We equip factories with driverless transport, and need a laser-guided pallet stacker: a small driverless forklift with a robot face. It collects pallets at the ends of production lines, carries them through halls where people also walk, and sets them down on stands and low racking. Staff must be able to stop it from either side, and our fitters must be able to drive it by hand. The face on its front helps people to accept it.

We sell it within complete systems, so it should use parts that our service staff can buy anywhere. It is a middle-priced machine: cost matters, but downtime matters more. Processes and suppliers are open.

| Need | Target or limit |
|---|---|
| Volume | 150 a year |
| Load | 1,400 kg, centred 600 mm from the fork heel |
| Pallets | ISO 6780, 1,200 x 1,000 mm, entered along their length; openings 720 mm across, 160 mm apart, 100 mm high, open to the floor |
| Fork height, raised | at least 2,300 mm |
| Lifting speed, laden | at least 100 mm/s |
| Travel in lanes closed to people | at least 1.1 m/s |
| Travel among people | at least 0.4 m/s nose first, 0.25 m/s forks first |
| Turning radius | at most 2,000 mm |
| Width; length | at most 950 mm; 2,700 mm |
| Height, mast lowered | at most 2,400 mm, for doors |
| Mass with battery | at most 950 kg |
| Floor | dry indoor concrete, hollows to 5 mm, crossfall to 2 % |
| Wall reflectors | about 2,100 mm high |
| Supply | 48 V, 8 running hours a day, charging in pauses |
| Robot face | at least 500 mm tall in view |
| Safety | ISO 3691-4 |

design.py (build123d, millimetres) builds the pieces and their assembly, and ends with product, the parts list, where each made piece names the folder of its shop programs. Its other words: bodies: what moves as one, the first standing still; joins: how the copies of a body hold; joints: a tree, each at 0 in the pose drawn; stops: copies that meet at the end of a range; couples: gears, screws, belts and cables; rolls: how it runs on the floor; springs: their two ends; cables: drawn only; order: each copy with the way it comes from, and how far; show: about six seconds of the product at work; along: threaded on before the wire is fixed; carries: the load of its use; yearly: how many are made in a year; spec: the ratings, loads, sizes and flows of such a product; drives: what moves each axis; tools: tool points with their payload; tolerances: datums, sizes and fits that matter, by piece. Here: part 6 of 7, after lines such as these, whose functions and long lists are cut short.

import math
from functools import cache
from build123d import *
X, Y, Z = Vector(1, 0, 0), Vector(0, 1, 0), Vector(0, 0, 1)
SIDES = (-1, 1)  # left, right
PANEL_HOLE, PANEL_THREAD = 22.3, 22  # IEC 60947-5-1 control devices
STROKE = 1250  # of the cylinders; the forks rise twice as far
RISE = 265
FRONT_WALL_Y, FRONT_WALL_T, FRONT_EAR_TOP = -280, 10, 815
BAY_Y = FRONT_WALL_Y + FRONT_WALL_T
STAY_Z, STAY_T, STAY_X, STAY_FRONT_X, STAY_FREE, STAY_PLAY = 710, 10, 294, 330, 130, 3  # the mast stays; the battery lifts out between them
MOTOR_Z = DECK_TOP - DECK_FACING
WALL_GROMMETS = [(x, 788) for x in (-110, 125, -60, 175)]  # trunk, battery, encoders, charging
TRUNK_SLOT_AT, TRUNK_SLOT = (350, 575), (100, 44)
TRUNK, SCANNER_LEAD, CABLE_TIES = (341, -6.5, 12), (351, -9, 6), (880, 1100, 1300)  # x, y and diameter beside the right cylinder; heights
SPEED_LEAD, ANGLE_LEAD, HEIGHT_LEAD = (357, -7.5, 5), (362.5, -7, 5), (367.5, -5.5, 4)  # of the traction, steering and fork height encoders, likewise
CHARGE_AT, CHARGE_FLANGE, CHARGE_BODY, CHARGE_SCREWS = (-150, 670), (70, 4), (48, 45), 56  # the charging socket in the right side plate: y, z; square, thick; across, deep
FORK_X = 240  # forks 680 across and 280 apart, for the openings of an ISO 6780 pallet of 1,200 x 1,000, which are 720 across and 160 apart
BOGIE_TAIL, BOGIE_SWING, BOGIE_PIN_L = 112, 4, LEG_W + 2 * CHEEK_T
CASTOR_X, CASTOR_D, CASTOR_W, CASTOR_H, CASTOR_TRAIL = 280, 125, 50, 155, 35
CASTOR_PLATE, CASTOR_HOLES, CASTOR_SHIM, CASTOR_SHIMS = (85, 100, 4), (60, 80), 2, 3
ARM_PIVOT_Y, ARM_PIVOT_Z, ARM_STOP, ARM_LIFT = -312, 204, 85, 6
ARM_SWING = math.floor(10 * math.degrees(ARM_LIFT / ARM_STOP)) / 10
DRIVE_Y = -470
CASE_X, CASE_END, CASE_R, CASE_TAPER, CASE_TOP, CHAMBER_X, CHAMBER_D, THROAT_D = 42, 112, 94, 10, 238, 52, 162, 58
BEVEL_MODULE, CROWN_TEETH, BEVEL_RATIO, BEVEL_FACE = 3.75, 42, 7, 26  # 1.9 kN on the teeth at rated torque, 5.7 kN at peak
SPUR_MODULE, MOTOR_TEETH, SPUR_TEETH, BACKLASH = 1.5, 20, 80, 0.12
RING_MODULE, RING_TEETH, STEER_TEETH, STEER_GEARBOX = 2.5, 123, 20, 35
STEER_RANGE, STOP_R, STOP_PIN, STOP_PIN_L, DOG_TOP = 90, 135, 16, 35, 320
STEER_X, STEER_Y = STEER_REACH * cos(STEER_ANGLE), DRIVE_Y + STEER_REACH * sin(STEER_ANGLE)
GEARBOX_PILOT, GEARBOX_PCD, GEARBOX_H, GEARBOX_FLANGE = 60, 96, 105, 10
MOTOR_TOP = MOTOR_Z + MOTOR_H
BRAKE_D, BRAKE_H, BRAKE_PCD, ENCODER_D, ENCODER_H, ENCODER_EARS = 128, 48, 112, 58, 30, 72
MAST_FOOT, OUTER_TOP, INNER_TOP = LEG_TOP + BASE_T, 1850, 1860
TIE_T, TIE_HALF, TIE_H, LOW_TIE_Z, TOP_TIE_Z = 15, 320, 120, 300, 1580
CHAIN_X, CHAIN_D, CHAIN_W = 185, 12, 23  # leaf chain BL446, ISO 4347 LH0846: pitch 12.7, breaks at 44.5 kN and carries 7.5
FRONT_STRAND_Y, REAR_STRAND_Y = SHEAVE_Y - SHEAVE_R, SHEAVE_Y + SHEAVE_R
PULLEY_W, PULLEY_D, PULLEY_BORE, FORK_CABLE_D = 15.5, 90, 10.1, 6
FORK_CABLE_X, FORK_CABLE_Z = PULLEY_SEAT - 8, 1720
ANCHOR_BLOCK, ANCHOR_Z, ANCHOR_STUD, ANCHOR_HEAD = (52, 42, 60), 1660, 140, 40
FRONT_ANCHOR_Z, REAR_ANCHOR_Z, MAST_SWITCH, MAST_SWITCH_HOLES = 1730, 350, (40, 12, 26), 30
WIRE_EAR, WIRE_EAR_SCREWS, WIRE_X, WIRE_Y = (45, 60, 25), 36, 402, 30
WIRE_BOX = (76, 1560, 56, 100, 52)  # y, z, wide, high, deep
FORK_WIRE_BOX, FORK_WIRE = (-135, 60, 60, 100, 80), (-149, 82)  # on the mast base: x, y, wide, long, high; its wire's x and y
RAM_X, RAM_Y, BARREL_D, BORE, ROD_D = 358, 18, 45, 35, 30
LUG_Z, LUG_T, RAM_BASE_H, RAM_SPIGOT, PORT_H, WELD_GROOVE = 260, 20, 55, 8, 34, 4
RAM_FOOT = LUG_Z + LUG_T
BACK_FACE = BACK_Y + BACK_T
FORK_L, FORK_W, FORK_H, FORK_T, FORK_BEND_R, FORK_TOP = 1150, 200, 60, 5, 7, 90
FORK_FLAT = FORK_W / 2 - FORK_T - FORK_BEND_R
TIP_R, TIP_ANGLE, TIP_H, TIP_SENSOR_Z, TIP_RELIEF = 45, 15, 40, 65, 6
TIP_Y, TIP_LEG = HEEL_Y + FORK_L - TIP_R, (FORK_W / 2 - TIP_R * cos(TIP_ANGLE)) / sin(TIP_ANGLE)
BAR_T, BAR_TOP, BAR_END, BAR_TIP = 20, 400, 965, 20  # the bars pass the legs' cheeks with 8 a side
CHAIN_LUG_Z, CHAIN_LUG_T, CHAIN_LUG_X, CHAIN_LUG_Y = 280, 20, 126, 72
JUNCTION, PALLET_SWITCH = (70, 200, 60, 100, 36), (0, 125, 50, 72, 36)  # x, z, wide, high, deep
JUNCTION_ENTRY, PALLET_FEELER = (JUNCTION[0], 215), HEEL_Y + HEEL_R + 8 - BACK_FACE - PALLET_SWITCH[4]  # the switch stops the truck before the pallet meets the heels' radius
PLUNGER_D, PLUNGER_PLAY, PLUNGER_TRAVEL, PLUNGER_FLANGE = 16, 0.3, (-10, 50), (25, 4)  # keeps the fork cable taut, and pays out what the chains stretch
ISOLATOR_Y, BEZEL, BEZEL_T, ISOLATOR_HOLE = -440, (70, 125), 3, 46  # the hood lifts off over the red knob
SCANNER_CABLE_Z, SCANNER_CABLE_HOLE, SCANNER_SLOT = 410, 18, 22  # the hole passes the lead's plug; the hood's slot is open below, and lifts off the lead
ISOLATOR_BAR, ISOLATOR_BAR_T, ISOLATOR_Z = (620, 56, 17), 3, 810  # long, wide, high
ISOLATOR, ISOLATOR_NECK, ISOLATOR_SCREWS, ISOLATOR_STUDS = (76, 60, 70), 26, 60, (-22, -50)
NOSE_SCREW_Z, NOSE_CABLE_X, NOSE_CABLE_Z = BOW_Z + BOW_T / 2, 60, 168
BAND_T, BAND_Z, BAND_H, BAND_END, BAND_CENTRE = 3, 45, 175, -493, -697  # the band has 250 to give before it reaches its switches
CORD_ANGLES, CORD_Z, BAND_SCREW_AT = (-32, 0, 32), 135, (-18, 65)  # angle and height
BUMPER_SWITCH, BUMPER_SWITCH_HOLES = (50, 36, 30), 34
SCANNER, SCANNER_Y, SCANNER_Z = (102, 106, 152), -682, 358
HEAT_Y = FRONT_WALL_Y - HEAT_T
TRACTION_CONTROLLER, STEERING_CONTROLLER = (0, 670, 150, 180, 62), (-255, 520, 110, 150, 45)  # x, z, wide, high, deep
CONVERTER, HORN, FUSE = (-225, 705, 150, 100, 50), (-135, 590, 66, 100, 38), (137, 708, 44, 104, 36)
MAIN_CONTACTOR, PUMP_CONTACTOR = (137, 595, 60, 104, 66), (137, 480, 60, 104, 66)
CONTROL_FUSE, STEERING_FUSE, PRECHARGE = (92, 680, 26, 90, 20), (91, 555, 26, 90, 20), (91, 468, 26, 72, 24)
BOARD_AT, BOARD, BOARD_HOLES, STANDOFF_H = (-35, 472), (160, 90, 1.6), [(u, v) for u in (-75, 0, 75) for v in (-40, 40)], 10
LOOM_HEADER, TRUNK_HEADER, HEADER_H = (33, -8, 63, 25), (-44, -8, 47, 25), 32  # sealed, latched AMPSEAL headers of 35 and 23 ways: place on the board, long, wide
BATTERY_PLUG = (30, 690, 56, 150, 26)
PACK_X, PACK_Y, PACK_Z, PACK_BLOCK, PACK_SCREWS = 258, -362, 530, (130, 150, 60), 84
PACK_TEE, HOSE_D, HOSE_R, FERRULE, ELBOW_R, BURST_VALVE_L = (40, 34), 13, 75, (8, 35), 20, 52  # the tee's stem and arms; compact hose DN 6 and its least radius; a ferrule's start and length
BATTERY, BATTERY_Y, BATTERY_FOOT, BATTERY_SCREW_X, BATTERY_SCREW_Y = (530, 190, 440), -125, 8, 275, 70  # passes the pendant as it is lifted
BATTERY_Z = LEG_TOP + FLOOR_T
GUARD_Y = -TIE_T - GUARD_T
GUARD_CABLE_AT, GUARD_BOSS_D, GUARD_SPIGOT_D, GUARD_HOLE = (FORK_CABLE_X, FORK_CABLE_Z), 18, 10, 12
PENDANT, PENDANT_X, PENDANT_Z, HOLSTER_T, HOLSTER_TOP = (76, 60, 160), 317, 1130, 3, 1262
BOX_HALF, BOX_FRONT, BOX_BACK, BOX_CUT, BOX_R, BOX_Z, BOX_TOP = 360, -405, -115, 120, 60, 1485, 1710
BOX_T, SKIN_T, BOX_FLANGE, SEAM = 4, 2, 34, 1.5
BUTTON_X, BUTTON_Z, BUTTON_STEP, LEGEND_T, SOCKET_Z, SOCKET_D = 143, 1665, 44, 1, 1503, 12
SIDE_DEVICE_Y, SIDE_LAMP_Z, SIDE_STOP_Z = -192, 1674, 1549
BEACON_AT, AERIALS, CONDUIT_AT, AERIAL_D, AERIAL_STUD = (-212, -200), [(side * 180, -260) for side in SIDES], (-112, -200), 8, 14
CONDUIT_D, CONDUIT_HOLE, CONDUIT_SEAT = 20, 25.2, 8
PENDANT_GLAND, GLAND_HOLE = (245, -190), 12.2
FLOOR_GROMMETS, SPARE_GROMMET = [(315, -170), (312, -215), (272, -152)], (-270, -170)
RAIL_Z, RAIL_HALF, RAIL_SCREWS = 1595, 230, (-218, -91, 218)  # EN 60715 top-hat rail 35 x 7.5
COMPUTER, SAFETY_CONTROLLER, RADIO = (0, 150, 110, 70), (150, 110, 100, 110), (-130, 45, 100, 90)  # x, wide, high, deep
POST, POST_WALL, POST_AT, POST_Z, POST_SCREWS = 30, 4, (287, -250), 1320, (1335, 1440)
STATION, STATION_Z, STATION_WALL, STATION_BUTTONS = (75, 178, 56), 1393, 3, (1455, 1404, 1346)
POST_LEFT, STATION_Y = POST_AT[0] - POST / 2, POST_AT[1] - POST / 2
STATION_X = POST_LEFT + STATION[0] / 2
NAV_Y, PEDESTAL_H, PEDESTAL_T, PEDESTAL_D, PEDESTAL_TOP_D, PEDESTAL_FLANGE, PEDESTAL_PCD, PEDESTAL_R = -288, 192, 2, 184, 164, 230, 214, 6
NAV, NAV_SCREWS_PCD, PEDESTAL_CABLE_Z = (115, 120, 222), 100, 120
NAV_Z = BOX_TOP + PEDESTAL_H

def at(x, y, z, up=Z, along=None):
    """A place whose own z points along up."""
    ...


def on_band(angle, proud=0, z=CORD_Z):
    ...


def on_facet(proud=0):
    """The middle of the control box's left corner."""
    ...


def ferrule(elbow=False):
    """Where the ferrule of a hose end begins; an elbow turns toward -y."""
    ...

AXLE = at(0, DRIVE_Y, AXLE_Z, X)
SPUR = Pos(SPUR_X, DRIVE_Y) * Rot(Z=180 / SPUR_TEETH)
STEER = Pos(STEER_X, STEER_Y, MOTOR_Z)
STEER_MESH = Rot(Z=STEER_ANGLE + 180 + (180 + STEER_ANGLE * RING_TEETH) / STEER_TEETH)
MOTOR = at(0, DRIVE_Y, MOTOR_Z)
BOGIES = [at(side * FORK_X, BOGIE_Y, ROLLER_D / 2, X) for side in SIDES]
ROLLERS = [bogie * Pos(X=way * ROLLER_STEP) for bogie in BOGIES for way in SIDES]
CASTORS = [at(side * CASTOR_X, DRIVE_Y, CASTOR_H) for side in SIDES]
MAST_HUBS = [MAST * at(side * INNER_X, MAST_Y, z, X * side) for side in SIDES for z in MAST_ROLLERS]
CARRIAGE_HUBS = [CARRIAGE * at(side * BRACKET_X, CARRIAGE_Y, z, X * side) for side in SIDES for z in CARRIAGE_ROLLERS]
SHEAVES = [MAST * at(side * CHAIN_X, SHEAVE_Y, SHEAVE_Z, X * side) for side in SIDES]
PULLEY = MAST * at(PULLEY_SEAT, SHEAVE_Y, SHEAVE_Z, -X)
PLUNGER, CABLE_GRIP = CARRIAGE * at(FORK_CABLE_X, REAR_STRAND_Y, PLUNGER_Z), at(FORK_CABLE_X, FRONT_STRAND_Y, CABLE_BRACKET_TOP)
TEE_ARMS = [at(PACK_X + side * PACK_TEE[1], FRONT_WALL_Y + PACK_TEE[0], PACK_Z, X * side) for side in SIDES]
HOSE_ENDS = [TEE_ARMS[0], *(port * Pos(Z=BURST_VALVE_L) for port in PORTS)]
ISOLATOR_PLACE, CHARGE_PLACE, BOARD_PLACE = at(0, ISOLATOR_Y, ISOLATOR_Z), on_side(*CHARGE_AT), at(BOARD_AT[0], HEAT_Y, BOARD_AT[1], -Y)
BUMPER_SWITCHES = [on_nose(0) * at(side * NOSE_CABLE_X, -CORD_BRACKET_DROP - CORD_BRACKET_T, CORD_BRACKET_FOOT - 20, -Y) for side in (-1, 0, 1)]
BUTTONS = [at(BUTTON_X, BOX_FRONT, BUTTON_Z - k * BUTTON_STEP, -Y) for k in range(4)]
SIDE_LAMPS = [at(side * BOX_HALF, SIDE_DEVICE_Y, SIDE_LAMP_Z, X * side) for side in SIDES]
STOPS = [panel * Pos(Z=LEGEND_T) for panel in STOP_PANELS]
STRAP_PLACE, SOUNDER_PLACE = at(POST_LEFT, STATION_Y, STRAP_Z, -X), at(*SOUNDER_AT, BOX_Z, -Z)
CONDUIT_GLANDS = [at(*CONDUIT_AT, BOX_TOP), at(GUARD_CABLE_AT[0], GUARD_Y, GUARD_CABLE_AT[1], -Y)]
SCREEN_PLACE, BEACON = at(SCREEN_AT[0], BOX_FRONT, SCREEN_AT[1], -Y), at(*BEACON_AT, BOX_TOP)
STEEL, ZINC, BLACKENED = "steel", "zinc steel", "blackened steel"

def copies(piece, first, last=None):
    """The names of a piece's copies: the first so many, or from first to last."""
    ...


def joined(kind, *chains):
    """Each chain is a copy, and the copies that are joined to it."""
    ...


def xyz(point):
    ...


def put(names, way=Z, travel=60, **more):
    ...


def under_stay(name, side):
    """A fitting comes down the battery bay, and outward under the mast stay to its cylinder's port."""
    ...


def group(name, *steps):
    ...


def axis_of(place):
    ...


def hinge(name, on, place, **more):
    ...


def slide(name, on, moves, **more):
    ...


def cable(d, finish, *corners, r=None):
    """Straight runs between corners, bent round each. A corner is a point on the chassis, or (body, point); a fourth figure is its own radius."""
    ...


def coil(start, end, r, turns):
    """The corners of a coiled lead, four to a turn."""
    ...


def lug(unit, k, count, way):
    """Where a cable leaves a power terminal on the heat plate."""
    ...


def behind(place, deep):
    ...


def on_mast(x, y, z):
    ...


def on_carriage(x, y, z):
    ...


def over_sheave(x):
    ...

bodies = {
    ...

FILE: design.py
    "bogie 2": [*copies("Bogie plate", 3, 4), *copies("Bogie bush", 3, 4), *copies("Roller pin", 3, 4), *copies("Roller pin screw", 5, 8), *copies("Roller bearing inner ring", 5, 8), *copies("Roller shim", 5, 8), *copies("Roller spacer", 3, 4)],
    "load roller 1": ["Load roller-1", *copies("Roller bearing outer ring", 2)],
    "load roller 2": ["Load roller-2", *copies("Roller bearing outer ring", 3, 4)],
    "load roller 3": ["Load roller-3", *copies("Roller bearing outer ring", 5, 6)],
    "load roller 4": ["Load roller-4", *copies("Roller bearing outer ring", 7, 8)],
    "castor arm 1": ["Castor arm-1", "Spring seat-1", *copies("Castor shim", CASTOR_SHIMS), "Castor plate-1", *copies("Castor screw", 4), *copies("Castor nut", 4)],
    "castor arm 2": ["Castor arm-2", "Spring seat-2", *copies("Castor shim", CASTOR_SHIMS + 1, 2 * CASTOR_SHIMS), "Castor plate-2", *copies("Castor screw", 5, 8), *copies("Castor nut", 5, 8)],
    "castor fork 1": ["Castor fork-1"],
    "castor fork 2": ["Castor fork-2"],
    "castor wheel 1": ["Castor wheel-1"],
    "castor wheel 2": ["Castor wheel-2"],
    "steering": ["Gear case-1", "Gear cover-1", *copies("Gear cover screw", 8), "Gear cover O-ring-1", "Drain plug-1", "End cap-1", "Wheel shaft seal-1", "Wheel bearing outer ring-1",
        "Cover bearing outer ring-1", *copies("Pinion bearing outer ring", 2), *copies("Pan dowel", 2), "Gear pan-1", *copies("Pan screw", 4), "Steering ring-1", *copies("Ring screw", 8),
        "Pinion sleeve-1", *copies("Sleeve shim", 2), "Motor shaft seal-1", "Filler plug-1", "Steering stop pin-1", "Slewing bearing outer ring-1", *copies("Outer ring screw", 12)],
    "drive wheel": ["Wheel bearing inner ring-1", "Cover bearing inner ring-1", "Wheel shaft-1", "Crown wheel key-1", "Crown wheel-1", "Crown wheel shim-1", "Wheel shaft spacer-1",
        "Wheel shaft shim-1", "Wheel shaft nut-1", "Wheel hub-1", "Drive tyre-1", *copies("Wheel bolt", 6)],
    "bevel pinion": ["Bevel pinion-1", "Pinion spacer-1", "Pinion shim-1", "Pinion nut-1", *copies("Pinion bearing inner ring", 2), "Spur wheel key-1", "Spur wheel-1", "Spur wheel circlip-1"],
    "traction rotor": ["Traction motor rotor-1", "Motor pinion key-1", "Motor pinion-1", "Motor pinion circlip-1", "Brake key-1", "Brake disc-1", "Traction encoder disc-1"],
    "steering pinion": ["Steering gearbox output-1", "Steering pinion key-1", "Steering pinion-1", "Steering pinion circlip-1"],
    "steering rotor": ["Steering gearbox input-1", "Steering servo rotor-1", "Servo key-1"],
    "carriage": [*copies("Chain anchor", 3, 4), *copies("Upper anchor nut", 3, 4), *copies("Lower anchor nut", 3, 4), "Carriage plate-1", *copies("Roller bracket", 2),
        *copies("Chain lug", 2), *copies("Fork bar", 4), *copies("Fork", 2), *copies("Fork tip", 2), *copies("Carriage roller hub", 4), *copies("Fork tip sensor", 2), "Junction box-1",
        *copies("Anchor lock nut", 3, 4), *copies("Anchor cross pin", 3, 4), "Plunger spring-1", "Fork wire eye-1", "Pallet switch-1", *copies("Carriage unit screw", 4)],
    "cable plunger": ["Cable plunger-1", "Plunger washer-1", "Fork cable gland-1"],
    "inner mast": [*copies("Piston", 2), *copies("Piston seal", 2), *copies("Piston guide ring", 2), *copies("Piston rod", 2), *copies("Rod screw", 2), "Left inner upright-1",
        "Right inner upright-1", "Inner tie-1", "Mast cap-1", *copies("Sheave hanger", 4), *copies("Mast roller hub", 4), *copies("Sheave bearing inner ring", 2), *copies("Sheave shim", 4),
        *copies("Ball washer", 2), *copies("Ball seat", 2), *copies("Rod cushion", 2), *copies("Sheave pin", 2), *copies("Sheave circlip", 2), "Pulley screw-1", "Wire ear-1", *copies("Wire ear screw", 2), "Wire eye-1"],
    "mast roller 1": ["Mast roller-1"],
    "mast roller 2": ["Mast roller-2"],
    "mast roller 3": ["Mast roller-3"],
    "mast roller 4": ["Mast roller-4"],
    "sheave 1": ["Chain sheave-1", "Sheave bearing outer ring-1"],
    "sheave 2": ["Chain sheave-2", "Sheave bearing outer ring-2"],
    "cable pulley": ["Cable pulley-1"],
    "carriage roller 1": ["Carriage roller-1"],
    "carriage roller 2": ["Carriage roller-2"],
    "carriage roller 3": ["Carriage roller-3"],
    "carriage roller 4": ["Carriage roller-4"],
}

SIDE_PLATES, LEGS = ["Left side plate-1", "Right side plate-1"], copies("Leg", 2)
OUTER_UPRIGHTS, INNER_UPRIGHTS = ["Left outer upright-1", "Right outer upright-1"], ["Left inner upright-1", "Right inner upright-1"]
PAIRS = ((1, -1), (2, 1))  # copy and side


def two(piece, n):
    """The two copies that belong to the nth of something."""
    return copies(piece, 2 * n - 1, 2 * n)


def rings(bearing, n):
    return [f"{bearing} outer ring-{n}", f"{bearing} inner ring-{n}"]


joins = [
    *joined("weld",
            ["Front bulkhead-1", *LEGS, *SIDE_PLATES, "Battery floor-1", "Drive plate-1", *copies("Gusset", 4), *copies("Hood arm", 2)],
            ["Battery floor-1", *LEGS, *SIDE_PLATES, "Rear bulkhead-1"],
            ["Rear bulkhead-1", *SIDE_PLATES, "Mast base-1"],
            ["Mast base-1", *LEGS, *SIDE_PLATES, *OUTER_UPRIGHTS],
            ["Drive plate-1", *copies("Gusset", 2, 3), *copies("Spring seat", 3, 4)],
            *([f"Mast stay-{n}", OUTER_UPRIGHTS[n - 1], SIDE_PLATES[n - 1], "Front bulkhead-1"] for n, side in PAIRS),
            ["Bow-1", *SIDE_PLATES, *copies("Cord lug", 2)],
            *([f"{piece}-{n}", *two("Leg cheek", n)] for n, side in PAIRS for piece in ("Leg", "Leg toe")),
            *([OUTER_UPRIGHTS[n - 1], "Lower tie-1", "Top tie-1", f"Upright doubler-{n}", f"Cylinder lug-{n}", f"Cylinder collar-{n}", *copies("Guard boss", 4 * n - 3, 4 * n)] for n, side in PAIRS),
            *([f"Castor arm-{n}", f"Spring seat-{n}"] for n, side in PAIRS),
            *([f"Cylinder barrel-{n}", f"Cylinder base-{n}", f"Cylinder head-{n}"] for n, side in PAIRS),
            *([INNER_UPRIGHTS[n - 1], "Inner tie-1", "Mast cap-1", *two("Mast roller hub", n)] for n, side in PAIRS),
            ["Mast cap-1", *copies("Sheave hanger", 4)],
            ["Carriage plate-1", *copies("Roller bracket", 2), *copies("Chain lug", 2), *copies("Fork bar", 4), *copies("Fork", 2)],
            *([f"Roller bracket-{n}", f"Chain lug-{n}", *two("Carriage roller hub", n)] for n, side in PAIRS),
            *([f"Fork-{n}", f"Fork tip-{n}", *two("Fork bar", n)] for n, side in PAIRS),
            ["Box floor-1", "Box back-1", "Box panel-1", "Station post-1"],
            ["Box roof-1", "Box back-1", "Box panel-1"]),
    *joined("press",
            *([f"Bogie plate-{n}", f"Bogie bush-{n}"] for n in range(1, 5)),
            *([f"Load roller-{n}", *two("Roller bearing outer ring", n)] for n in range(1, 5)),
            *([f"Chain anchor-{n}", f"Anchor cross pin-{n}"] for n in range(1, 5)),
            ["Wheel hub-1", "Drive tyre-1"],
            ["Gear case-1", "Wheel bearing outer ring-1", "Wheel shaft seal-1", *copies("Pan dowel", 2)],
            ["Pinion sleeve-1", *copies("Pinion bearing outer ring", 2)],
            ["Gear cover-1", "Cover bearing outer ring-1", "End cap-1"],
            ["Wheel shaft-1", "Wheel bearing inner ring-1", "Crown wheel-1", "Cover bearing inner ring-1"],
            ["Bevel pinion-1", *copies("Pinion bearing inner ring", 2), "Spur wheel-1"],
            ["Steering ring-1", "Steering stop pin-1", "Motor shaft seal-1"],
            ["Drive plate-1", *copies("Steering stop pin", 2, 3)],
            ["Traction motor rotor-1", "Traction encoder disc-1"],  # by the clamp ring of its hollow shaft
            *([f"Cylinder gland-{n}", f"Rod bush-{n}", f"Rod wiper-{n}"] for n, side in PAIRS),
            *([f"Chain sheave-{n}", f"Sheave bearing outer ring-{n}"] for n, side in PAIRS),
            *([f"Sheave pin-{n}", *two("Sheave hanger", n), f"Sheave bearing inner ring-{n}"] for n, side in PAIRS)),
    *joined("clamp", ["Mounting rail-1", "Vehicle computer-1", "Safety controller-1", "Radio-1"], ["Touchscreen-1", "Touchscreen clamp-1"], ["Battery gauge-1", "Battery gauge clamp-1"]),
    *joined("snap", ["Spur wheel circlip-1", "Bevel pinion-1"], ["Motor pinion circlip-1", "Traction motor rotor-1"],
            ["Steering pinion circlip-1", "Steering gearbox output-1"],
            *([f"Sheave circlip-{n}", f"Sheave pin-{n}"] for n, side in PAIRS),
            ["Gear cover O-ring-1", "Gear cover-1"]),  # stretched into its groove
    *joined("glue", ["Mast guard-1", "Face panel-1"], ["Hood-1", "Left reflector-1", "Right reflector-1", "Isolator bezel-1"], ["Touchscreen-1", "Touchscreen glass-1"], ["Battery gauge-1", "Battery gauge glass-1"]),
    *joined("tie", *([f"Cable tie-{n}", "Cylinder barrel-2"] for n in range(1, 4))),
    *joined("magnet", ["Pendant holster-1", "Pendant-1"]),
]

joints = [
    hinge("steering", "chassis", MOTOR, range=[-STEER_RANGE, STEER_RANGE]),
    hinge("drive wheel", "steering", AXLE),
    slide("lift", "chassis", "inner mast"),
    slide("carriage", "inner mast", "carriage"),  # hangs in the chains, so that the lift's stops end its travel too
    hinge("bevel pinion", "steering", SPUR * Pos(Z=CASE_TOP)),
    hinge("traction rotor", "steering", MOTOR),  # runs in the stator, which stands still on the steering axis; its turns are counted from the gear case
    hinge("steering pinion", "chassis", STEER),
    hinge("steering rotor", "chassis", STEER * Pos(Z=GEARBOX_H)),
    *(hinge(f"bogie {n}", "chassis", BOGIES[n - 1], range=[-BOGIE_SWING, BOGIE_SWING]) for n, side in PAIRS),
    *(hinge(f"load roller {n}", f"bogie {(n + 1) // 2}", place) for n, place in enumerate(ROLLERS, 1)),
    *(hinge(f"castor arm {n}", "chassis", at(side * CASTOR_X, ARM_PIVOT_Y, ARM_PIVOT_Z, -X), range=[0, ARM_SWING]) for n, side in PAIRS),
    *(hinge(f"castor fork {n}", f"castor arm {n}", CASTORS[n - 1]) for n, side in PAIRS),
    *(hinge(f"castor wheel {n}", f"castor fork {n}", at(side * CASTOR_X, DRIVE_Y - CASTOR_TRAIL, CASTOR_D / 2, X)) for n, side in PAIRS),
    *(hinge(f"mast roller {n}", "inner mast", place) for n, place in enumerate(MAST_HUBS, 1)),
    *(hinge(f"carriage roller {n}", "carriage", place) for n, place in enumerate(CARRIAGE_HUBS, 1)),
    *(hinge(f"sheave {n}", "inner mast", place) for n, place in enumerate(SHEAVES, 1)),
    hinge("cable pulley", "inner mast", PULLEY),
    slide("cable plunger", "carriage", "cable plunger", at=xyz(PLUNGER.position), range=list(PLUNGER_TRAVEL), holds_by="load"),  # the fork cable pulls it up against its spring
]

stops = [
    {"joint": "lift", "at": -RISE, "between": ["Left inner upright-1", "Mast base-1"]},
    {"joint": "lift", "at": STROKE - RISE, "between": ["Piston-1", "Cylinder gland-1"]},
    *({"joint": f"bogie {n}", "at": way * BOGIE_SWING, "between": [f"Bogie plate-{2 * n}", f"Leg toe-{n}"]} for n, side in PAIRS for way in SIDES),
    {"joint": "cable plunger", "at": PLUNGER_TRAVEL[0], "between": ["Plunger washer-1", "Chain lug-2"]},
    {"joint": "cable plunger", "at": PLUNGER_TRAVEL[1], "between": ["Cable plunger-1", "Chain lug-2"]},
    *({"joint": f"castor arm {n}", "at": end, "between": [f"Castor arm-{n}", f"Castor pin-{2 * n}"]} for n, side in PAIRS for end in (0, ARM_SWING)),
]

couples = [
    {"follows": "bevel pinion", "drive": "drive wheel", "ratio": -BEVEL_RATIO, "between": ["Bevel pinion-1", "Crown wheel-1"], "unit": True},
    {"follows": "traction rotor", "drive": "bevel pinion", "ratio": -SPUR_TEETH / MOTOR_TEETH, "between": ["Motor pinion-1", "Spur wheel-1"]},
    {"follows": "steering pinion", "drive": "steering", "ratio": -RING_TEETH / STEER_TEETH, "between": ["Steering pinion-1", "Steering ring-1"]},
    {"follows": "steering rotor", "drive": "steering pinion", "ratio": STEER_GEARBOX, "between": ["Steering gearbox input-1", "Steering gearbox output-1"], "unit": True},
    {"follows": "carriage", "drive": "lift", "ratio": 1, "cable": True},  # by the two chains; sheaves, pulley and track rollers turn freely
]

drives = [
    {"joint": "drive wheel", "by": ["Traction motor stator-1", "Traction motor rotor-1"], "rated": 125, "peak": 375, "speed": 640, "brake": True, "with": "steering"},  # 28:1, 1.28 m/s
    {"joint": "steering", "by": ["Steering servo stator-1", "Steering servo rotor-1"], "rated": 245, "peak": 660, "speed": 84},  # 215:1
    {"joint": "lift", "by": ["Cylinder barrel-1", "Piston-1"], "rated": 34700, "peak": 38400, "speed": 56, "brake": True},  # both 35 mm bores at 190 and 210 bar, less 5 % for the seals; its brake is the check valve
]

# Rails
#   48 V, battery 105 Ah: plug, isolator (the red knob on the hood), 125 A fuse and 200 A main contactor, then traction controller (38 A, 100 A peak), pump contactor (65 A)
#   and, through a 30 A fuse, steering controller (10 A, 30 A peak): 113 A with all three at work, and 195 A for seconds.
#   Ahead of the main contactor lie the charging socket, and a 15 A fuse for the converter and the precharge relay. The controls come up first, charge the drives' capacitors
#   through the relay's 47 ohms, and close the contactor when the traction controller reports nine tenths of the battery's voltage.
#   24 V, converter 12.5 A: output board (10 A fuse), and through the trunk the control box (4 A).
#   Safe 24 V, 4 A from the safety controller back down the trunk: the coils of the brake, both contactors, the precharge relay and the lowering valve.
# Drivers and inputs
#   Traction motor: traction controller, by three phases and an encoder lead. Brake: safe 24 V from the output board, and back through the controller's low-side output.
#   Steering servo, its encoder and the zero switch: steering controller, by motor lead, encoder lead and switch lead.
#   Pump motor: pump contactor. Both contactors, precharge relay, lowering valve and horn: the five low-side outputs of the output board.
#   Safety controller: two emergency stops and the isolator's contacts; the three bumper switches, in a pair of loops of their own; the main contactor's mirror contact;
#   the charging socket's pilot; safety scanner, buttons and pendant; traction and steering encoders, each by a second lead; both height encoders, and the fork cable.
#   It picks the scanner's field by speed and steering angle, and allows 0.3 m/s forks first, beyond 20 degrees of steering or with the forks above 300 mm.
#   The scanner looks over a lying person, so wherever people may be it holds the truck to 0.4 m/s: laden, that stops within the bumper's 250 mm, even from a hollow and down a 2 % fall.
#   It allows the drive's full speed only in lanes that are closed to people (confined zones of ISO 3691-4), while the scanner's reference field sees their fence.
#   When the forks' height and twice the mast's differ by 15 mm a chain is slack, and it stops the lowering.
#   With the bumper pressed it allows only a creep away from it, while the release button is held.
#   To stop, it takes the safe 24 V away and gives safe torque off: both contactors drop, the valve shuts, and the brake closes by its springs.
#   The brake's coil has a two-way suppressor and no freewheel path, so that it closes fast even if the traction controller's output stays on.
#   Vehicle computer: navigation scanner, mast switches, screen, gauge, lamps, sounder and radio. Battery and controllers: CAN, through the trunk.
PLUS, MINUS, PHASE, LEAD, SIGNAL = "red rubber", "black rubber", "orange rubber", "black rubber", "grey rubber"
PLUG_FOOT, PLUG_TOP = (BATTERY_PLUG[1] + way * (BATTERY_PLUG[3] / 2 - 14) for way in SIDES)
TERMINAL_Z, BAY_LANE = BATTERY_Z + BATTERY[2] + 18, -229  # the fixed cables keep to the front of the bay, so that the battery lifts out
(LEFT_GROMMET, GROMMET_Z), (RIGHT_GROMMET, _), (ENCODER_GROMMET, _), (CHARGE_GROMMET, _) = WALL_GROMMETS
LOOM_ROWS = (("left bumper", "right bumper", None, "valve", "pilot", "pump", "precharge"), ("horn", "24 V", "0 V", "stop", "brake", "drives", "contactor"))
LOOM = {name: (LOOM_HEADER[0] + 8 * (k - 3), LOOM_HEADER[1] + 5 * way) for way, row in zip(SIDES, LOOM_ROWS) for k, name in enumerate(row)} | {"trunk": TRUNK_HEADER[:2]}
ISOLATOR_IN, ISOLATOR_OUT = (Vector(ISOLATOR[0] / 2 + 12, ISOLATOR_Y, ISOLATOR_Z + z) for z in ISOLATOR_STUDS)
PUMP_TERMINAL_Z, PHASE_X, PHASE_Z = PACK_Z + PACK_BLOCK[2] / 2 + 177, 106, MOTOR_Z + 166
TRUNK_Z, PORT_Z, TEE_Y = TRUNK_SLOT_AT[1] - 12, RAM_FOOT + PORT_H, FRONT_WALL_Y + PACK_TEE[0]
SAFETY_RIGHT = SAFETY_CONTROLLER[0] + SAFETY_CONTROLLER[1] / 2
RAIL_Y, BLOCK_Y, BLOCK_R = BOX_BACK - BOX_T, STATION_Y - 25, (PANEL_THREAD - 1.5) / 2
JUNCTION_LEAD_Y, JUNCTION_LEFT = BACK_FACE + 18, JUNCTION[0] - JUNCTION[2] / 2
TIP_LEAD_X = FORK_X - FORK_FLAT - FORK_BEND_R / 2  # between the fork's bar and its flange
LOW_SWITCH_Z, TOP_SWITCH_Z = LOW_TIE_Z + TIE_H + MAST_SWITCH[2] / 2, TOP_TIE_Z - MAST_SWITCH[2] / 2
CONDUIT_R, CONDUIT = 62, [(*CONDUIT_AT, 1805), (0, -140, 1790), (FORK_CABLE_X, -110, GUARD_CABLE_AT[1])]


def plug(name, *onward, out=55):
    """A lead from one of the output board's two plugs."""
    return *((BOARD_PLACE * Pos(*LOOM[name], STANDOFF_H + BOARD[2] + far)).position for far in (HEADER_H, out)), *onward


def charge_pin(u, v):
    """The first corners of a lead from the charging socket, which turns forward short of the battery's foot."""
    return [(CHARGE_PLACE * Pos(u, v, -CHARGE_BODY[1] - far)).position for far in (0, 30)]


def hose_mouth(end, elbow=False):
    return (end * ferrule(elbow) * Pos(Z=FERRULE[1])).position


def terminal(module, u, row, out=25):
    """The last two corners of a lead to a module on the rail; row 1 is the upper one."""
    x, wide, high, deep = module
    return [(x + u, RAIL_Y - deep - 10 - far, RAIL_Z + row * (high / 2 - 10)) for far in (out, 0)]


def in_grommet(u, v):
    """A place in the grommet that the thin leads share."""
    return FLOOR_GROMMETS[2][0] + 5 * u, FLOOR_GROMMETS[2][1] + 5 * v


def to_box(x, y, grommet, z):
    """From beside the mast, under the control box and up through a grommet in its floor."""
    return (x, y, z), (*grommet, z + 25)


def to_safety(lead, grommet, z, under_box, u, v, end_z):
    """A lead from the drive compartment: through the bulkhead, across the bay, up beside the right cylinder and into the safety controller."""
    (x, y, d), floor = lead, (FLOOR_GROMMETS[1][0] + u, FLOOR_GROMMETS[1][1] + v)
    return (grommet, BAY_LANE, GROMMET_Z + 3), (grommet, BAY_LANE, z), (x, BAY_LANE, z), (x, y, z), *to_box(x, y, floor, under_box), (*floor, end_z), (SAFETY_RIGHT, floor[1], end_z)


power_cables = [
    *(cable(8, finish, (side * 30, BATTERY_Y, TERMINAL_Z), (side * 30, BATTERY_Y, 602), (BATTERY_PLUG[0] + side * 13, BAY_Y + 13, 602), (BATTERY_PLUG[0] + side * 13, BAY_Y + 13, PLUG_FOOT)) for side, finish in zip(SIDES, (MINUS, PLUS))),
    cable(8, PLUS, (43, -252, PLUG_TOP), (43, BAY_LANE, GROMMET_Z), (RIGHT_GROMMET + 5, BAY_LANE, GROMMET_Z), (RIGHT_GROMMET + 5, ISOLATOR_Y, GROMMET_Z), ISOLATOR_IN),
    cable(8, PLUS, ISOLATOR_OUT, ISOLATOR_OUT + X * 62, lug(FUSE, 0, 2, -Y)),
    cable(8, PLUS, *charge_pin(-8, 9), (314, -240, 700), (CHARGE_GROMMET - 3, -240, GROMMET_Z), (CHARGE_GROMMET - 3, -329, GROMMET_Z), (CHARGE_GROMMET - 3, -329, 684), lug(FUSE, 1, 2, X)),
    cable(8, MINUS, *charge_pin(-8, -9), (314, BAY_Y + 13, 660), (BATTERY_PLUG[0] + BATTERY_PLUG[2] / 2, BAY_Y + 13, 735)),
    cable(3, PLUS, lug(CONTROL_FUSE, 1, 2, -Z), (101, -325, 635), (101, -325, 500), lug(PRECHARGE, 0, 2, Z)),
    cable(3, PLUS, lug(PRECHARGE, 1, 2, -Y), (PRECHARGE[0], -345, 475), (110, -362, 504), lug(PUMP_CONTACTOR, 0, 2, -X)),
    cable(8, MINUS, (17, -255, PLUG_TOP), (17, -241, GROMMET_Z + 2), (RIGHT_GROMMET - 5, -241, GROMMET_Z), (RIGHT_GROMMET - 5, -355, GROMMET_Z), (30, -355, 720), lug(TRACTION_CONTROLLER, 3, 5, Z)),
    cable(8, PLUS, lug(FUSE, 1, 2, -Y), (FUSE[0], -361, 684), lug(MAIN_CONTACTOR, 0, 2, Z)),
    cable(8, PLUS, lug(MAIN_CONTACTOR, 1, 2, -X), (60, -359, 571), lug(TRACTION_CONTROLLER, 4, 5, -Z)),
    cable(8, PLUS, lug(MAIN_CONTACTOR, 1, 2, -Z), lug(PUMP_CONTACTOR, 0, 2, Z)),
    cable(8, PLUS, lug(PUMP_CONTACTOR, 1, 2, -Y), (PUMP_CONTACTOR[0], -395, 456), (185, PACK_Y - 25, 560), (185, PACK_Y - 25, PUMP_TERMINAL_Z), (PACK_X - 6, PACK_Y - 25, PUMP_TERMINAL_Z)),
    cable(8, MINUS, (PACK_X - 6, PACK_Y + 25, PUMP_TERMINAL_Z), (185, PACK_Y + 25, PUMP_TERMINAL_Z), (140, -380, 715), (30, -390, 690), (30, -390, 610), lug(TRACTION_CONTROLLER, 3, 5, -Y)),
    *(cable(8, PHASE, lug(TRACTION_CONTROLLER, k, 5, -Z), (30 * k - 60, -355, 555), (75, -392 + 9 * k, 551 - 9 * k), (PHASE_X + 10, -415, 585 - 12 * k), (PHASE_X, DRIVE_Y - 28 + 28 * k, 585 - 12 * k), (PHASE_X, DRIVE_Y - 28 + 28 * k, PHASE_Z)) for k in range(2)),
    cable(8, PHASE, lug(TRACTION_CONTROLLER, 2, 5, -Z), (0, -355, 565), (PHASE_X, DRIVE_Y + 28, 562), (PHASE_X, DRIVE_Y + 28, PHASE_Z)),
    cable(5, PLUS, lug(FUSE, 1, 2, -X), (CONTROL_FUSE[0], -338, 697), lug(CONTROL_FUSE, 0, 2, -Y)),
    cable(5, PLUS, lug(CONTROL_FUSE, 1, 2, -Y), (CONTROL_FUSE[0], -364, 663), (-120, -364, 672), lug(CONVERTER, 3, 4, X)),
    cable(5, MINUS, lug(TRACTION_CONTROLLER, 3, 5, -X), (12, -357, 618), (12, -357, 652), (-206, -357, 652), lug(CONVERTER, 2, 4, -Z)),
    cable(5, PLUS, lug(TRACTION_CONTROLLER, 4, 5, X), (STEERING_FUSE[0], -355, 610), (STEERING_FUSE[0], -340, 572), lug(STEERING_FUSE, 0, 2, -Y)),
    cable(5, PLUS, lug(STEERING_FUSE, 1, 2, -X), (60, -313, 538), (35, -295, 532), (-185, -295, 532), (-185, -342, 569), lug(STEERING_CONTROLLER, 0, 2, X)),
    cable(5, MINUS, lug(CONVERTER, 2, 4, -Y), (-206, -370, 685), (-255, -365, 473), lug(STEERING_CONTROLLER, 1, 2, -Y)),
    cable(3, PLUS, *plug("24 V", (-90, -333, 545), (-90, -333, 645), (-244, -333, 645), (-244, -343, 660), lug(CONVERTER, 1, 4, -Z))),
    cable(3, MINUS, *plug("0 V", (-85, -329, 548), (-85, -329, 640), (-281, -329, 640), (-281, -343, 660), lug(CONVERTER, 0, 4, -Z))),
]

drive_leads = [
    cable(5, LEAD, (-40, DRIVE_Y + 30, MOTOR_TOP + BRAKE_H), (-40, DRIVE_Y + 30, 690), (-40, HEAT_Y - TRACTION_CONTROLLER[4], 690)),  # brake
    cable(4, LEAD, *plug("brake", (0, -392, 520), (0, -388, 595), (0, DRIVE_Y + BRAKE_D / 2, 595), out=65)),
    cable(5, SIGNAL, (0, DRIVE_Y + ENCODER_D / 2, 638), (0, HEAT_Y - TRACTION_CONTROLLER[4], 638)),  # encoder
    *(cable(6, finish, (STEER_X, STEER_Y - 46, z), (STEER_X, STEER_Y - 75, z), (-222, STEER_Y - 75, z), (-222, HEAT_Y - STEERING_CONTROLLER[4], z)) for finish, z in ((PHASE, 543), (SIGNAL, 560))),  # servo
    cable(4, SIGNAL, (0, DRIVE_Y + STOP_R, DOG_TOP + 57), (0, DRIVE_Y + STOP_R, 410), (-225, -315, 410), (-225, -315, 459)),  # zero switch
    cable(5, SIGNAL, (-75, -305, 610), (-95, -305, 610), (-95, -305, 537), (-200, -305, 537)),  # CAN and safe torque off, from controller to controller
    cable(5, SIGNAL, *plug("drives", (15, -330, 594))),
    cable(5, LEAD, *plug("valve", (30, -365, 400), (175, -400, 400), (175, -545, 400), (175, -545, PACK_Z), (PACK_X - 25, -545, PACK_Z), (PACK_X - 25, FRONT_WALL_Y - PACK_BLOCK[1] - 55, PACK_Z))),
    cable(4, LEAD, *plug("horn", (-125, -322, 532), (-125, -318, 554), out=50)),
    cable(4, LEAD, *plug("pump", (80, -355, 445), (107, -335, 452))),
    cable(4, LEAD, *plug("precharge", (64, -345, PRECHARGE[1]), (64, -302, PRECHARGE[1]), (PRECHARGE[0] - PRECHARGE[2] / 2, -302, PRECHARGE[1]), out=48)),
    cable(4, SIGNAL, *plug("pilot", (60, -340, 415), (CHARGE_GROMMET + 7, -305, 415), (CHARGE_GROMMET + 7, -305, GROMMET_Z - 3), (CHARGE_GROMMET + 7, BAY_LANE, GROMMET_Z - 3), (314, BAY_LANE, 690), *charge_pin(10, 0)[::-1])),
    cable(4, LEAD, *plug("contactor", (70, -330, 556), (107, -330, 561))),
    cable(5, SIGNAL, *plug("stop", (-80, -385, 545), (-80, -385, 700), (-80, ISOLATOR_Y, 770), (-ISOLATOR[0] / 2, ISOLATOR_Y, 770), out=65)),
    cable(5, SIGNAL, (-75, -320, 735), (LEFT_GROMMET + 4, -320, 735), (LEFT_GROMMET + 4, -320, GROMMET_Z - 7), (LEFT_GROMMET + 4, -245, GROMMET_Z - 7), (LEFT_GROMMET + 4, -245, 620), (-160, -245, 590), (-160, -180, 560), (-160, -180, BATTERY_Z + BATTERY[2])),  # CAN, on to the battery
    *(cable(4, SIGNAL, *plug(name, (side * 100, -345, 392), (side * 105, -590, 392), (side * 150, -595, 330), (side * 150, -595, NOSE_CABLE_Z), (side * NOSE_CABLE_X, -720, NOSE_CABLE_Z), (switch * Pos(0, -BUMPER_SWITCH[1] / 2, BUMPER_SWITCH[2] / 2)).position))
      for side, name, switch in zip(SIDES, ("left bumper", "right bumper"), BUMPER_SWITCHES[::2])),
    *(cable(4, SIGNAL, *((switch * Pos(way * BUMPER_SWITCH[0] / 2, 0, BUMPER_SWITCH[2] / 2)).position for switch, way in zip(BUMPER_SWITCHES[k:], (1, -1)))) for k in range(2)),  # the three bumper switches lie in series
    cable(TRUNK[2], LEAD, *plug("trunk", (LEFT_GROMMET - 4, -372, GROMMET_Z + 1), (LEFT_GROMMET - 4, BAY_LANE, GROMMET_Z + 1), (LEFT_GROMMET - 4, BAY_LANE, TRUNK_Z), (TRUNK[0], BAY_LANE, TRUNK_Z), (*TRUNK[:2], TRUNK_Z),
                                *to_box(*TRUNK[:2], FLOOR_GROMMETS[0], 1375), (*FLOOR_GROMMETS[0], 1560), (SAFETY_RIGHT, FLOOR_GROMMETS[0][1], 1560), out=90)),
    cable(SCANNER_LEAD[2], "yellow rubber", (0, SCANNER_Y + SCANNER[1] / 2, SCANNER_CABLE_Z), (0, -555, SCANNER_CABLE_Z), (-90, -545, SCANNER_CABLE_Z), (LEFT_GROMMET + 6, -480, GROMMET_Z + 3),
          *to_safety(SCANNER_LEAD, LEFT_GROMMET + 6, TRUNK_Z + 11, 1350, -4, 0, 1585)),
    cable(SPEED_LEAD[2], SIGNAL, (-ENCODER_D / 2, DRIVE_Y, 638), (ENCODER_GROMMET + 4, DRIVE_Y, 638), (ENCODER_GROMMET + 4, -380, GROMMET_Z + 3), *to_safety(SPEED_LEAD, ENCODER_GROMMET + 4, TRUNK_Z + 24, 1338, 3, 5, 1600)),
    cable(ANGLE_LEAD[2], SIGNAL, (STEER_X + 10, STEER_Y - 38, 560), (ENCODER_GROMMET - 25, STEER_Y - 38, 560), (ENCODER_GROMMET - 4, -400, GROMMET_Z + 3), *to_safety(ANGLE_LEAD, ENCODER_GROMMET - 4, TRUNK_Z + 18, 1326, 4, -4, 1612)),
]

box_leads = [
    cable(6, LEAD, *terminal(SAFETY_CONTROLLER, -42, 1)[::-1], *terminal(COMPUTER, 60, 1, 65)),
    cable(5, SIGNAL, *terminal(RADIO, 10, -1)[::-1], *terminal(COMPUTER, -64, -1, 45)),
    *(cable(3, LEAD, *terminal(RADIO, side * 10, 1, 15)[::-1], (RADIO[0] + side * 25, -245, 1678), (x, y, 1678), (x, y, BOX_TOP - AERIAL_STUD)) for side, (x, y) in zip(SIDES, AERIALS)),
    cable(4, LEAD, behind(SOUNDER_PLACE, 25), behind(SOUNDER_PLACE, 50), *terminal(COMPUTER, -32, -1, 40)),
    cable(6, SIGNAL, behind(SCREEN_PLACE * Pos(16, 26), 45), terminal(COMPUTER, 20, 1)[1]),
    cable(4, SIGNAL, behind(on_facet(), 30), behind(on_facet(), 60), *terminal(COMPUTER, -48, -1, 80)),
    *(cable(4, SIGNAL, behind(place, 44), behind(place, 70), *terminal(SAFETY_CONTROLLER, u, row)) for place, u, row in zip(BUTTONS, (-7, 10, 10, -7), (1, 1, -1, -1))),
    cable(5, SIGNAL, (BUTTON_X, BOX_FRONT + 22, SOCKET_Z), (BUTTON_X, BOX_FRONT + 60, SOCKET_Z), *terminal(COMPUTER, 20, -1, 50)),
    *(cable(4, LEAD, behind(lamp, 25), behind(lamp, 50), (side * 250, -275, SIDE_LAMP_Z), *terminal(COMPUTER, side * 40, 1, 85)) for side, lamp in zip(SIDES, SIDE_LAMPS)),
    cable(4, LEAD, behind(BEACON, 25), behind(BEACON, 48), (-180, -250, 1660), *terminal(COMPUTER, -58, 1, 50)),
    cable(5, SIGNAL, behind(STOPS[0], 45), behind(STOPS[0], 75), (-230, -300, 1525), *terminal(SAFETY_CONTROLLER, -42, -1, 60)),
    *(cable(6, LEAD, (side * NAV[0] / 2, NAV_Y + 20, NAV_Z + 11), (side * 185, NAV_Y + 20, NAV_Z + 11), (side * 185, NAV_Y, BOX_TOP + PEDESTAL_CABLE_Z), (side * 4, NAV_Y, BOX_TOP + PEDESTAL_CABLE_Z),
            *terminal(COMPUTER, side * 4, 1, RAIL_Y - NAV_Y - 80), r=40) for side in SIDES),
    cable(5, SIGNAL, (STATION_X - BLOCK_R, BLOCK_Y, STATION_BUTTONS[1]), (POST_AT[0], BLOCK_Y, sum(POST_SCREWS) / 2), (*POST_AT, sum(POST_SCREWS) / 2), (*POST_AT, 1520), *terminal(SAFETY_CONTROLLER, 40, -1, 30)),  # side box
    *(cable(5, SIGNAL, (STATION_X, BLOCK_Y, upper - BLOCK_R), (STATION_X, BLOCK_Y, lower + BLOCK_R)) for upper, lower in zip(STATION_BUTTONS, STATION_BUTTONS[1:])),
    cable(4, LEAD, (305, GUARD_Y - 54, PENDANT_Z), (305, GUARD_Y - 54, 1090), (345, -76, 1090), (345, -79, 1126), (307, -81, 1126), (305, -81, 1060), (325, -80, 975), *coil((335, -82, 965), (350, -85, 850), 14, 2), (352, -95, 825), (372, -130, 825),
          *coil((372, -130, 845), (285, -150, 1320), 15, 13), (*PENDANT_GLAND, 1355), (*PENDANT_GLAND, 1512), (190, -190, 1512), (190, -190, RAIL_Z - SAFETY_CONTROLLER[2] / 2), r=12.5),  # the pendant's coiled lead
]

mast_leads = [
    *(cable(4, SIGNAL, *start, (337, -60, z), (*in_grommet(u, v), z), (*in_grommet(u, v), top), (x, -160, top), (x, -160, RAIL_Z - module[2] / 2)) for start, z, u, v, top, x, module in (
        ([(MAST_SWITCH[0] / 2, -TIE_T / 2, LOW_SWITCH_Z), (STAY_X - 10, -TIE_T / 2, LOW_SWITCH_Z), (STAY_X - 10, -TIE_T / 2, STAY_Z + 25), (326, -TIE_T / 2, STAY_Z + 60), (326, -TIE_T / 2, 1410), (337, -TIE_T / 2, 1435)], 1445, -1, 1, 1503, 30, COMPUTER),  # lower mast switch
        ([(MAST_SWITCH[0] / 2, -TIE_T / 2, TOP_SWITCH_Z), (337, -TIE_T / 2, TOP_SWITCH_Z)], 1455, 1, 1, 1511, 45, COMPUTER),  # upper mast switch
        ([(RAM_X, WIRE_BOX[0], WIRE_BOX[1] - 36), (RAM_X, WIRE_BOX[0], 1435), (392, 40, 1435), (392, -30, 1435)], 1435, 1, -1, 1519, 110, SAFETY_CONTROLLER),  # the mast's height encoder
        ([(FORK_WIRE_BOX[0], FORK_WIRE_BOX[1] - 36, 130), (FORK_WIRE_BOX[0], -TIE_T / 2, 130), (331, -TIE_T / 2, 130), (331, -TIE_T / 2, 420), (*HEIGHT_LEAD[:2], 470), (*HEIGHT_LEAD[:2], 1425)], 1425, -1, -1, 1527, 125, SAFETY_CONTROLLER))),  # the forks'
    cable(1, "stainless steel", (WIRE_X, WIRE_Y, WIRE_BOX[1] + 48), on_mast(WIRE_X, WIRE_Y, INNER_TOP - 28.5)),  # their draw wires
    cable(1, "stainless steel", (*FORK_WIRE, MAST_FOOT + FORK_WIRE_BOX[4] + 15), on_carriage(*FORK_WIRE, CHAIN_LUG_Z - CHAIN_LUG_T / 2 - 28.5)),
    cable(CONDUIT_D, LEAD, behind(CONDUIT_GLANDS[0], -CONDUIT_SEAT), *CONDUIT, behind(CONDUIT_GLANDS[1], -CONDUIT_SEAT), r=CONDUIT_R),  # conduit of the fork cable
    cable(FORK_CABLE_D, "#d9d2b8 rubber", (120, -170, RAIL_Z + SAFETY_CONTROLLER[2] / 2), (120, -170, 1675), (*CONDUIT_AT, 1675), *((*p, CONDUIT_R) for p in CONDUIT), (FORK_CABLE_X, FRONT_STRAND_Y, FORK_CABLE_Z), *over_sheave(FORK_CABLE_X),
          *(on_carriage(x, y, z) for x, y, z in ((FORK_CABLE_X, REAR_STRAND_Y, 118), (JUNCTION[0], REAR_STRAND_Y, 118), (JUNCTION[0], REAR_STRAND_Y, JUNCTION_ENTRY[1]), (JUNCTION[0], BACK_FACE, JUNCTION_ENTRY[1])))),  # its loop under the plunger pays out the plunger's travel
    cable(4, SIGNAL, *(on_carriage(x, JUNCTION_LEAD_Y, z) for x, z in ((JUNCTION_LEFT, 185), (PALLET_SWITCH[0], 185), (PALLET_SWITCH[0], PALLET_SWITCH[1] + PALLET_SWITCH[3] / 2 - 14)))),
    *(cable(5, SIGNAL, *(on_carriage(x, JUNCTION_LEAD_Y, z) for x, z in start), *(on_carriage(side * x, y, TIP_SENSOR_Z) for x, y in ((TIP_LEAD_X, JUNCTION_LEAD_Y), (TIP_LEAD_X, BAR_END + 15), (FORK_X, BAR_END + 15), (FORK_X, TIP_Y + TIP_R - 51))))
      for side, start in zip(SIDES, ([(JUNCTION_LEFT, 215), (-TIP_LEAD_X, 215)], [(JUNCTION[0], JUNCTION[1] - 36), (JUNCTION[0], 110), (TIP_LEAD_X, 110)]))),  # fork tip sensors
]

lines = [
    *(cable(CHAIN_D, BLACKENED, (x, FRONT_STRAND_Y, FRONT_ANCHOR_Z + ANCHOR_HEAD), *over_sheave(x), on_carriage(x, REAR_STRAND_Y, REAR_ANCHOR_Z + ANCHOR_HEAD))
      for x in (side * CHAIN_X + way * (CHAIN_W - CHAIN_D) / 2 for side in SIDES for way in SIDES)),
    *(cable(HOSE_D, LEAD, *start, (side * RAM_X, TEE_Y, PORT_Z), hose_mouth(end), r=HOSE_R) for side, end, start in zip(SIDES, HOSE_ENDS[1:], (
        [hose_mouth(TEE_ARMS[0]), (-RAM_X, TEE_Y, PACK_Z)], [hose_mouth(TEE_ARMS[1], True), hose_mouth(TEE_ARMS[1], True) - Z * 20]))),
    *(cable(2, "stainless steel", behind(on_band(angle), BAND_T + 28.5), (switch * Pos(0, BUMPER_SWITCH[1] / 2 + 10, BUMPER_SWITCH[2] / 2)).position) for angle, switch in zip(CORD_ANGLES, BUMPER_SWITCHES)),
]

# The drive head is welded first. Its gussets are reamed in line from either end, and the drive plate's seats milled, before it goes between the side plates.
chassis_order = [
    group("drive head", put("Front bulkhead-1"), put("Drive plate-1", -Y), put(copies("Gusset", 4), -Z, 300), put(copies("Spring seat", 3, 4), -Z, 300)),
    *(group(f"leg {n}", put(f"Leg-{n}"), *(put(cheek, X * way, 30) for cheek, way in zip(two("Leg cheek", n), SIDES)), put(f"Leg toe-{n}")) for n, side in PAIRS),
    put(["@leg 1", "@leg 2"]), put("Battery floor-1"), put("Mast base-1"), put("@drive head", -Y),
    put(OUTER_UPRIGHTS), put(copies("Upright doubler", 2), Y, 30), put(["Lower tie-1", "Top tie-1"], -Y), put("Rear bulkhead-1", Z, 800), put(copies("Guard boss", 8), -Y, 30),
    *(put([f"Cylinder lug-{n}", f"Cylinder collar-{n}", f"Mast stay-{n}"], X * side, 100) for n, side in PAIRS),
    *(put(SIDE_PLATES[n - 1], X * side) for n, side in PAIRS),
    put("Bow-1", -Y, 300), put(copies("Cord lug", 2), -Z, 200), put(copies("Hood arm", 2), Z, 100),
]

# The chassis is painted, with its reamed holes masked, before anything is pressed or screwed into it.
wheels_order = [
    *(group(f"roller {n}", put(f"Load roller-{n}"), put(rings("Roller bearing", 2 * n - 1), -X, 20), put(f"Roller spacer-{n}", X, 70), put(rings("Roller bearing", 2 * n), X, 20)) for n in range(1, 5)),
    *(step for n, side in PAIRS for step in (
        *(group(f"bogie plate {k}", put(f"Bogie plate-{k}"), put(f"Bogie bush-{k}", X, 20)) for k in (2 * n - 1, 2 * n)),
        group(f"bogie {n}", put(f"@bogie plate {2 * n - 1}"), put(two("Roller pin", n), X, 20), put([f"Roller shim-{4 * n - 3}", f"Roller shim-{4 * n - 1}"], X, 100), put([f"@roller {2 * n - 1}", f"@roller {2 * n}"], X, 100),
              put([f"Roller shim-{4 * n - 2}", f"Roller shim-{4 * n}"], X, 20), put(f"@bogie plate {2 * n}", X, 20), put(copies("Roller pin screw", 4 * n - 3, 4 * n), -Z, 15)),
        {"put": [f"@bogie {n}"], "path": [[0, -14, 0], [0, 0, -100]]},
        put(f"Bogie pin-{n}", X * side, 130), put(two("Bogie pin screw", n), -Z, 15),
        group(f"castor {n}", put(f"Castor arm-{n}"), put(f"Spring seat-{n}", Z, 80), *(put(f"Castor shim-{CASTOR_SHIMS * n - k}", -Z, 30) for k in range(CASTOR_SHIMS)),
              put([f"Castor plate-{n}", f"Castor fork-{n}", f"Castor wheel-{n}"], -Z, 30),
              *(put(copies("Castor nut", 4 * n - 3, 4 * n)[k::2], Y * way, 40) for k, way in enumerate(SIDES)), put(copies("Castor screw", 4 * n - 3, 4 * n), Z, 100), put(f"Castor spring-{n}", Z, 80)),
        put(f"@castor {n}", -Z, 330), put(two("Castor pin", n), X * -side, 145),
        put(f"Pin keeper-{n}", -Z, 40), put(two("Keeper screw", n), X * -side, 20))),
]

# The shims set the bevel gears' depth and backlash, and the bearings' preload. Case, pan and ring are joined with flange sealant, and filled through the ring with 0.9 l of
# SAE 80W-90 gear oil, up to the spur teeth: both meshes and all four bearings run in it. The filler is reached through the drive plate with the wheel straight ahead.
drive_order = [
    group("pinion sleeve", put("Pinion sleeve-1"), put("Pinion bearing outer ring-1", -Z, 20), put("Pinion bearing outer ring-2", Z, 20)),
    group("bevel pinion", put("Bevel pinion-1"), *(put(name, Z, 90) for name in ("Pinion bearing inner ring-1", "Pinion spacer-1", "Pinion shim-1", "@pinion sleeve", "Pinion bearing inner ring-2", "Pinion nut-1")),
          put("Spur wheel key-1", Plane(SPUR).x_dir, 10)),
    group("wheel", put("Wheel hub-1"), put("Drive tyre-1", X, 80)),
    group("gear cover", put("Gear cover-1"), put("Gear cover O-ring-1", -X, 10)),
    group("drive unit", put("Gear case-1"), put(rings("Wheel bearing", 1), -X, 40), put("Wheel shaft seal-1", -X, 20), put("Sleeve shim-1", Z, 50), put("@bevel pinion", Z, 100), put("Sleeve shim-2", Z, 50), put("Wheel shaft-1", -X, 140),
          put("Crown wheel shim-1", X, 70), {"put": ["Crown wheel key-1"], "path": [[0, 8, 0], [70, 0, 0]]}, put("Crown wheel-1", X, 70),
          put("Wheel shaft spacer-1", X, 50), put("Wheel shaft shim-1", X, 50), put("@gear cover", X, 50), put(copies("Gear cover screw", 8), X, 60), put(rings("Cover bearing", 1), X, 50), put("Wheel shaft nut-1", X, 30), put("End cap-1", X, 20), put("Drain plug-1", X, 50),
          put("@wheel", -X, 70), put(copies("Wheel bolt", 6), -X, 50), put(copies("Pan dowel", 2), Z, 60), put("Gear pan-1"), put(copies("Pan screw", 4)), put("Spur wheel-1", Z, 30), put("Spur wheel circlip-1", Z, 10),
          put("Steering ring-1", Z, 20), put(copies("Ring screw", 8)), put(["Motor shaft seal-1", "Filler plug-1"], Z, 40), put("Steering stop pin-1", Z, 30), put(rings("Slewing bearing", 1), Z, 40), put(copies("Outer ring screw", 12)), put("Slewing spacer-1", Z, 30)),
    put(copies("Steering stop pin", 2, 3), Z, 50), put("@drive unit", -Z, 330), put(copies("Inner ring screw", 12)),
    group("traction motor", put(["Traction motor stator-1", "Traction motor rotor-1"]), put("Motor pinion key-1", X, 10), put("Motor pinion-1", -Z, 30), put("Motor pinion circlip-1", -Z, 10), put("Brake key-1", X, 10),
          put(["Brake body-1", "Brake disc-1"], Z, 80), put(copies("Brake screw", 3), Z, 90), put(["Traction encoder body-1", "Traction encoder disc-1"], Z, 30), put(copies("Encoder screw", 2), Z, 50)),
    put("@traction motor", Z, 600), put(copies("Motor screw", 4), Z, 350),
    group("servo", put(["Steering servo stator-1", "Steering servo rotor-1"]), put("Servo key-1", X, 10)),
    group("steering gear", put(["Steering gearbox case-1", "Steering gearbox output-1", "Steering gearbox input-1"]), put("Steering pinion key-1", Plane(STEER * STEER_MESH).x_dir, 10), put("Steering pinion-1", -Z, 40),
          put("Steering pinion circlip-1", -Z, 10), put("@servo", Z, 40), put(copies("Servo screw", 4), Z, 150)),
    put("@steering gear", Z, 600), put(copies("Gearbox screw", 4), Z, 350), put("Steering zero switch-1", Z, 100),
]

# The track rollers' rings come off their hubs for welding and painting, and the cylinders are welded and painted before their pistons go in; here each goes in with its group
mast_order = [
    *(step for n, side in PAIRS for step in (
        group(f"piston {n}", put(f"Piston-{n}"), put(f"Piston guide ring-{n}", -Z, 40), put(f"Piston seal-{n}", -Z, 20), put(f"Piston rod-{n}", Z, 30)),
        group(f"gland {n}", put(f"Cylinder gland-{n}"), put(f"Rod bush-{n}", Z, 30), put(f"Rod wiper-{n}", Z, 10)),
        group(f"cylinder {n}", put(f"Cylinder base-{n}"), put(f"Cylinder barrel-{n}", Z, 20), put(f"Cylinder head-{n}", Z, 20), put(f"@piston {n}", Z, 1100), put(f"@gland {n}", Z, 400)),
        put(f"@cylinder {n}", Z, 1500), put(f"Collar screw-{n}", X * side, 30), put(f"Collar nut-{n}", X * side, 20), put(f"Ball washer-{n}", Z, 20), put(f"Ball seat-{n}", Z, 20),
        group(f"sheave {n}", put(f"Chain sheave-{n}"), put(rings("Sheave bearing", n), X * side, 40), put(f"Sheave shim-{2 * n - 1}", X * -side, 10), put(f"Sheave shim-{2 * n}", X * side, 10)))),
    put(copies("Cylinder screw", 2), -Z, 40), *(under_stay(f"Hose burst valve-{n}", side) for n, side in PAIRS), put(copies("Cylinder breather", 2), Y, 20),
    put(copies("Mast switch", 2), Y, 130), put(two("Mast switch screw", 1), Z, 100), put(two("Mast switch screw", 2), -Z, 50), put("Fork height encoder-1", Y, 120), put(copies("Fork encoder screw", 2), Z, 100),
    group("cable plunger", put("Cable plunger-1"), put("Plunger spring-1", Z, 130)),
    group("carriage", put("Carriage plate-1"), put(copies("Roller bracket", 2), -Y), put(copies("Fork bar", 4), Y), put(copies("Chain lug", 2), -Y, 160), put(copies("Fork", 2)), put(copies("Fork tip", 2), -Z, 70),
          *(put([f"Carriage roller hub-{k}", f"Carriage roller-{k}"], axis_of(hub), 20) for k, hub in enumerate(CARRIAGE_HUBS, 1)),
          put(copies("Fork tip sensor", 2), -Y, 10), put(["Junction box-1", "Pallet switch-1"], Y), put(copies("Carriage unit screw", 4), Y, 100),
          put("@cable plunger", -Z, 130), put("Plunger washer-1", Z, 10), put("Fork cable gland-1", Z, 30), put("Fork wire eye-1", -Z, 20)),
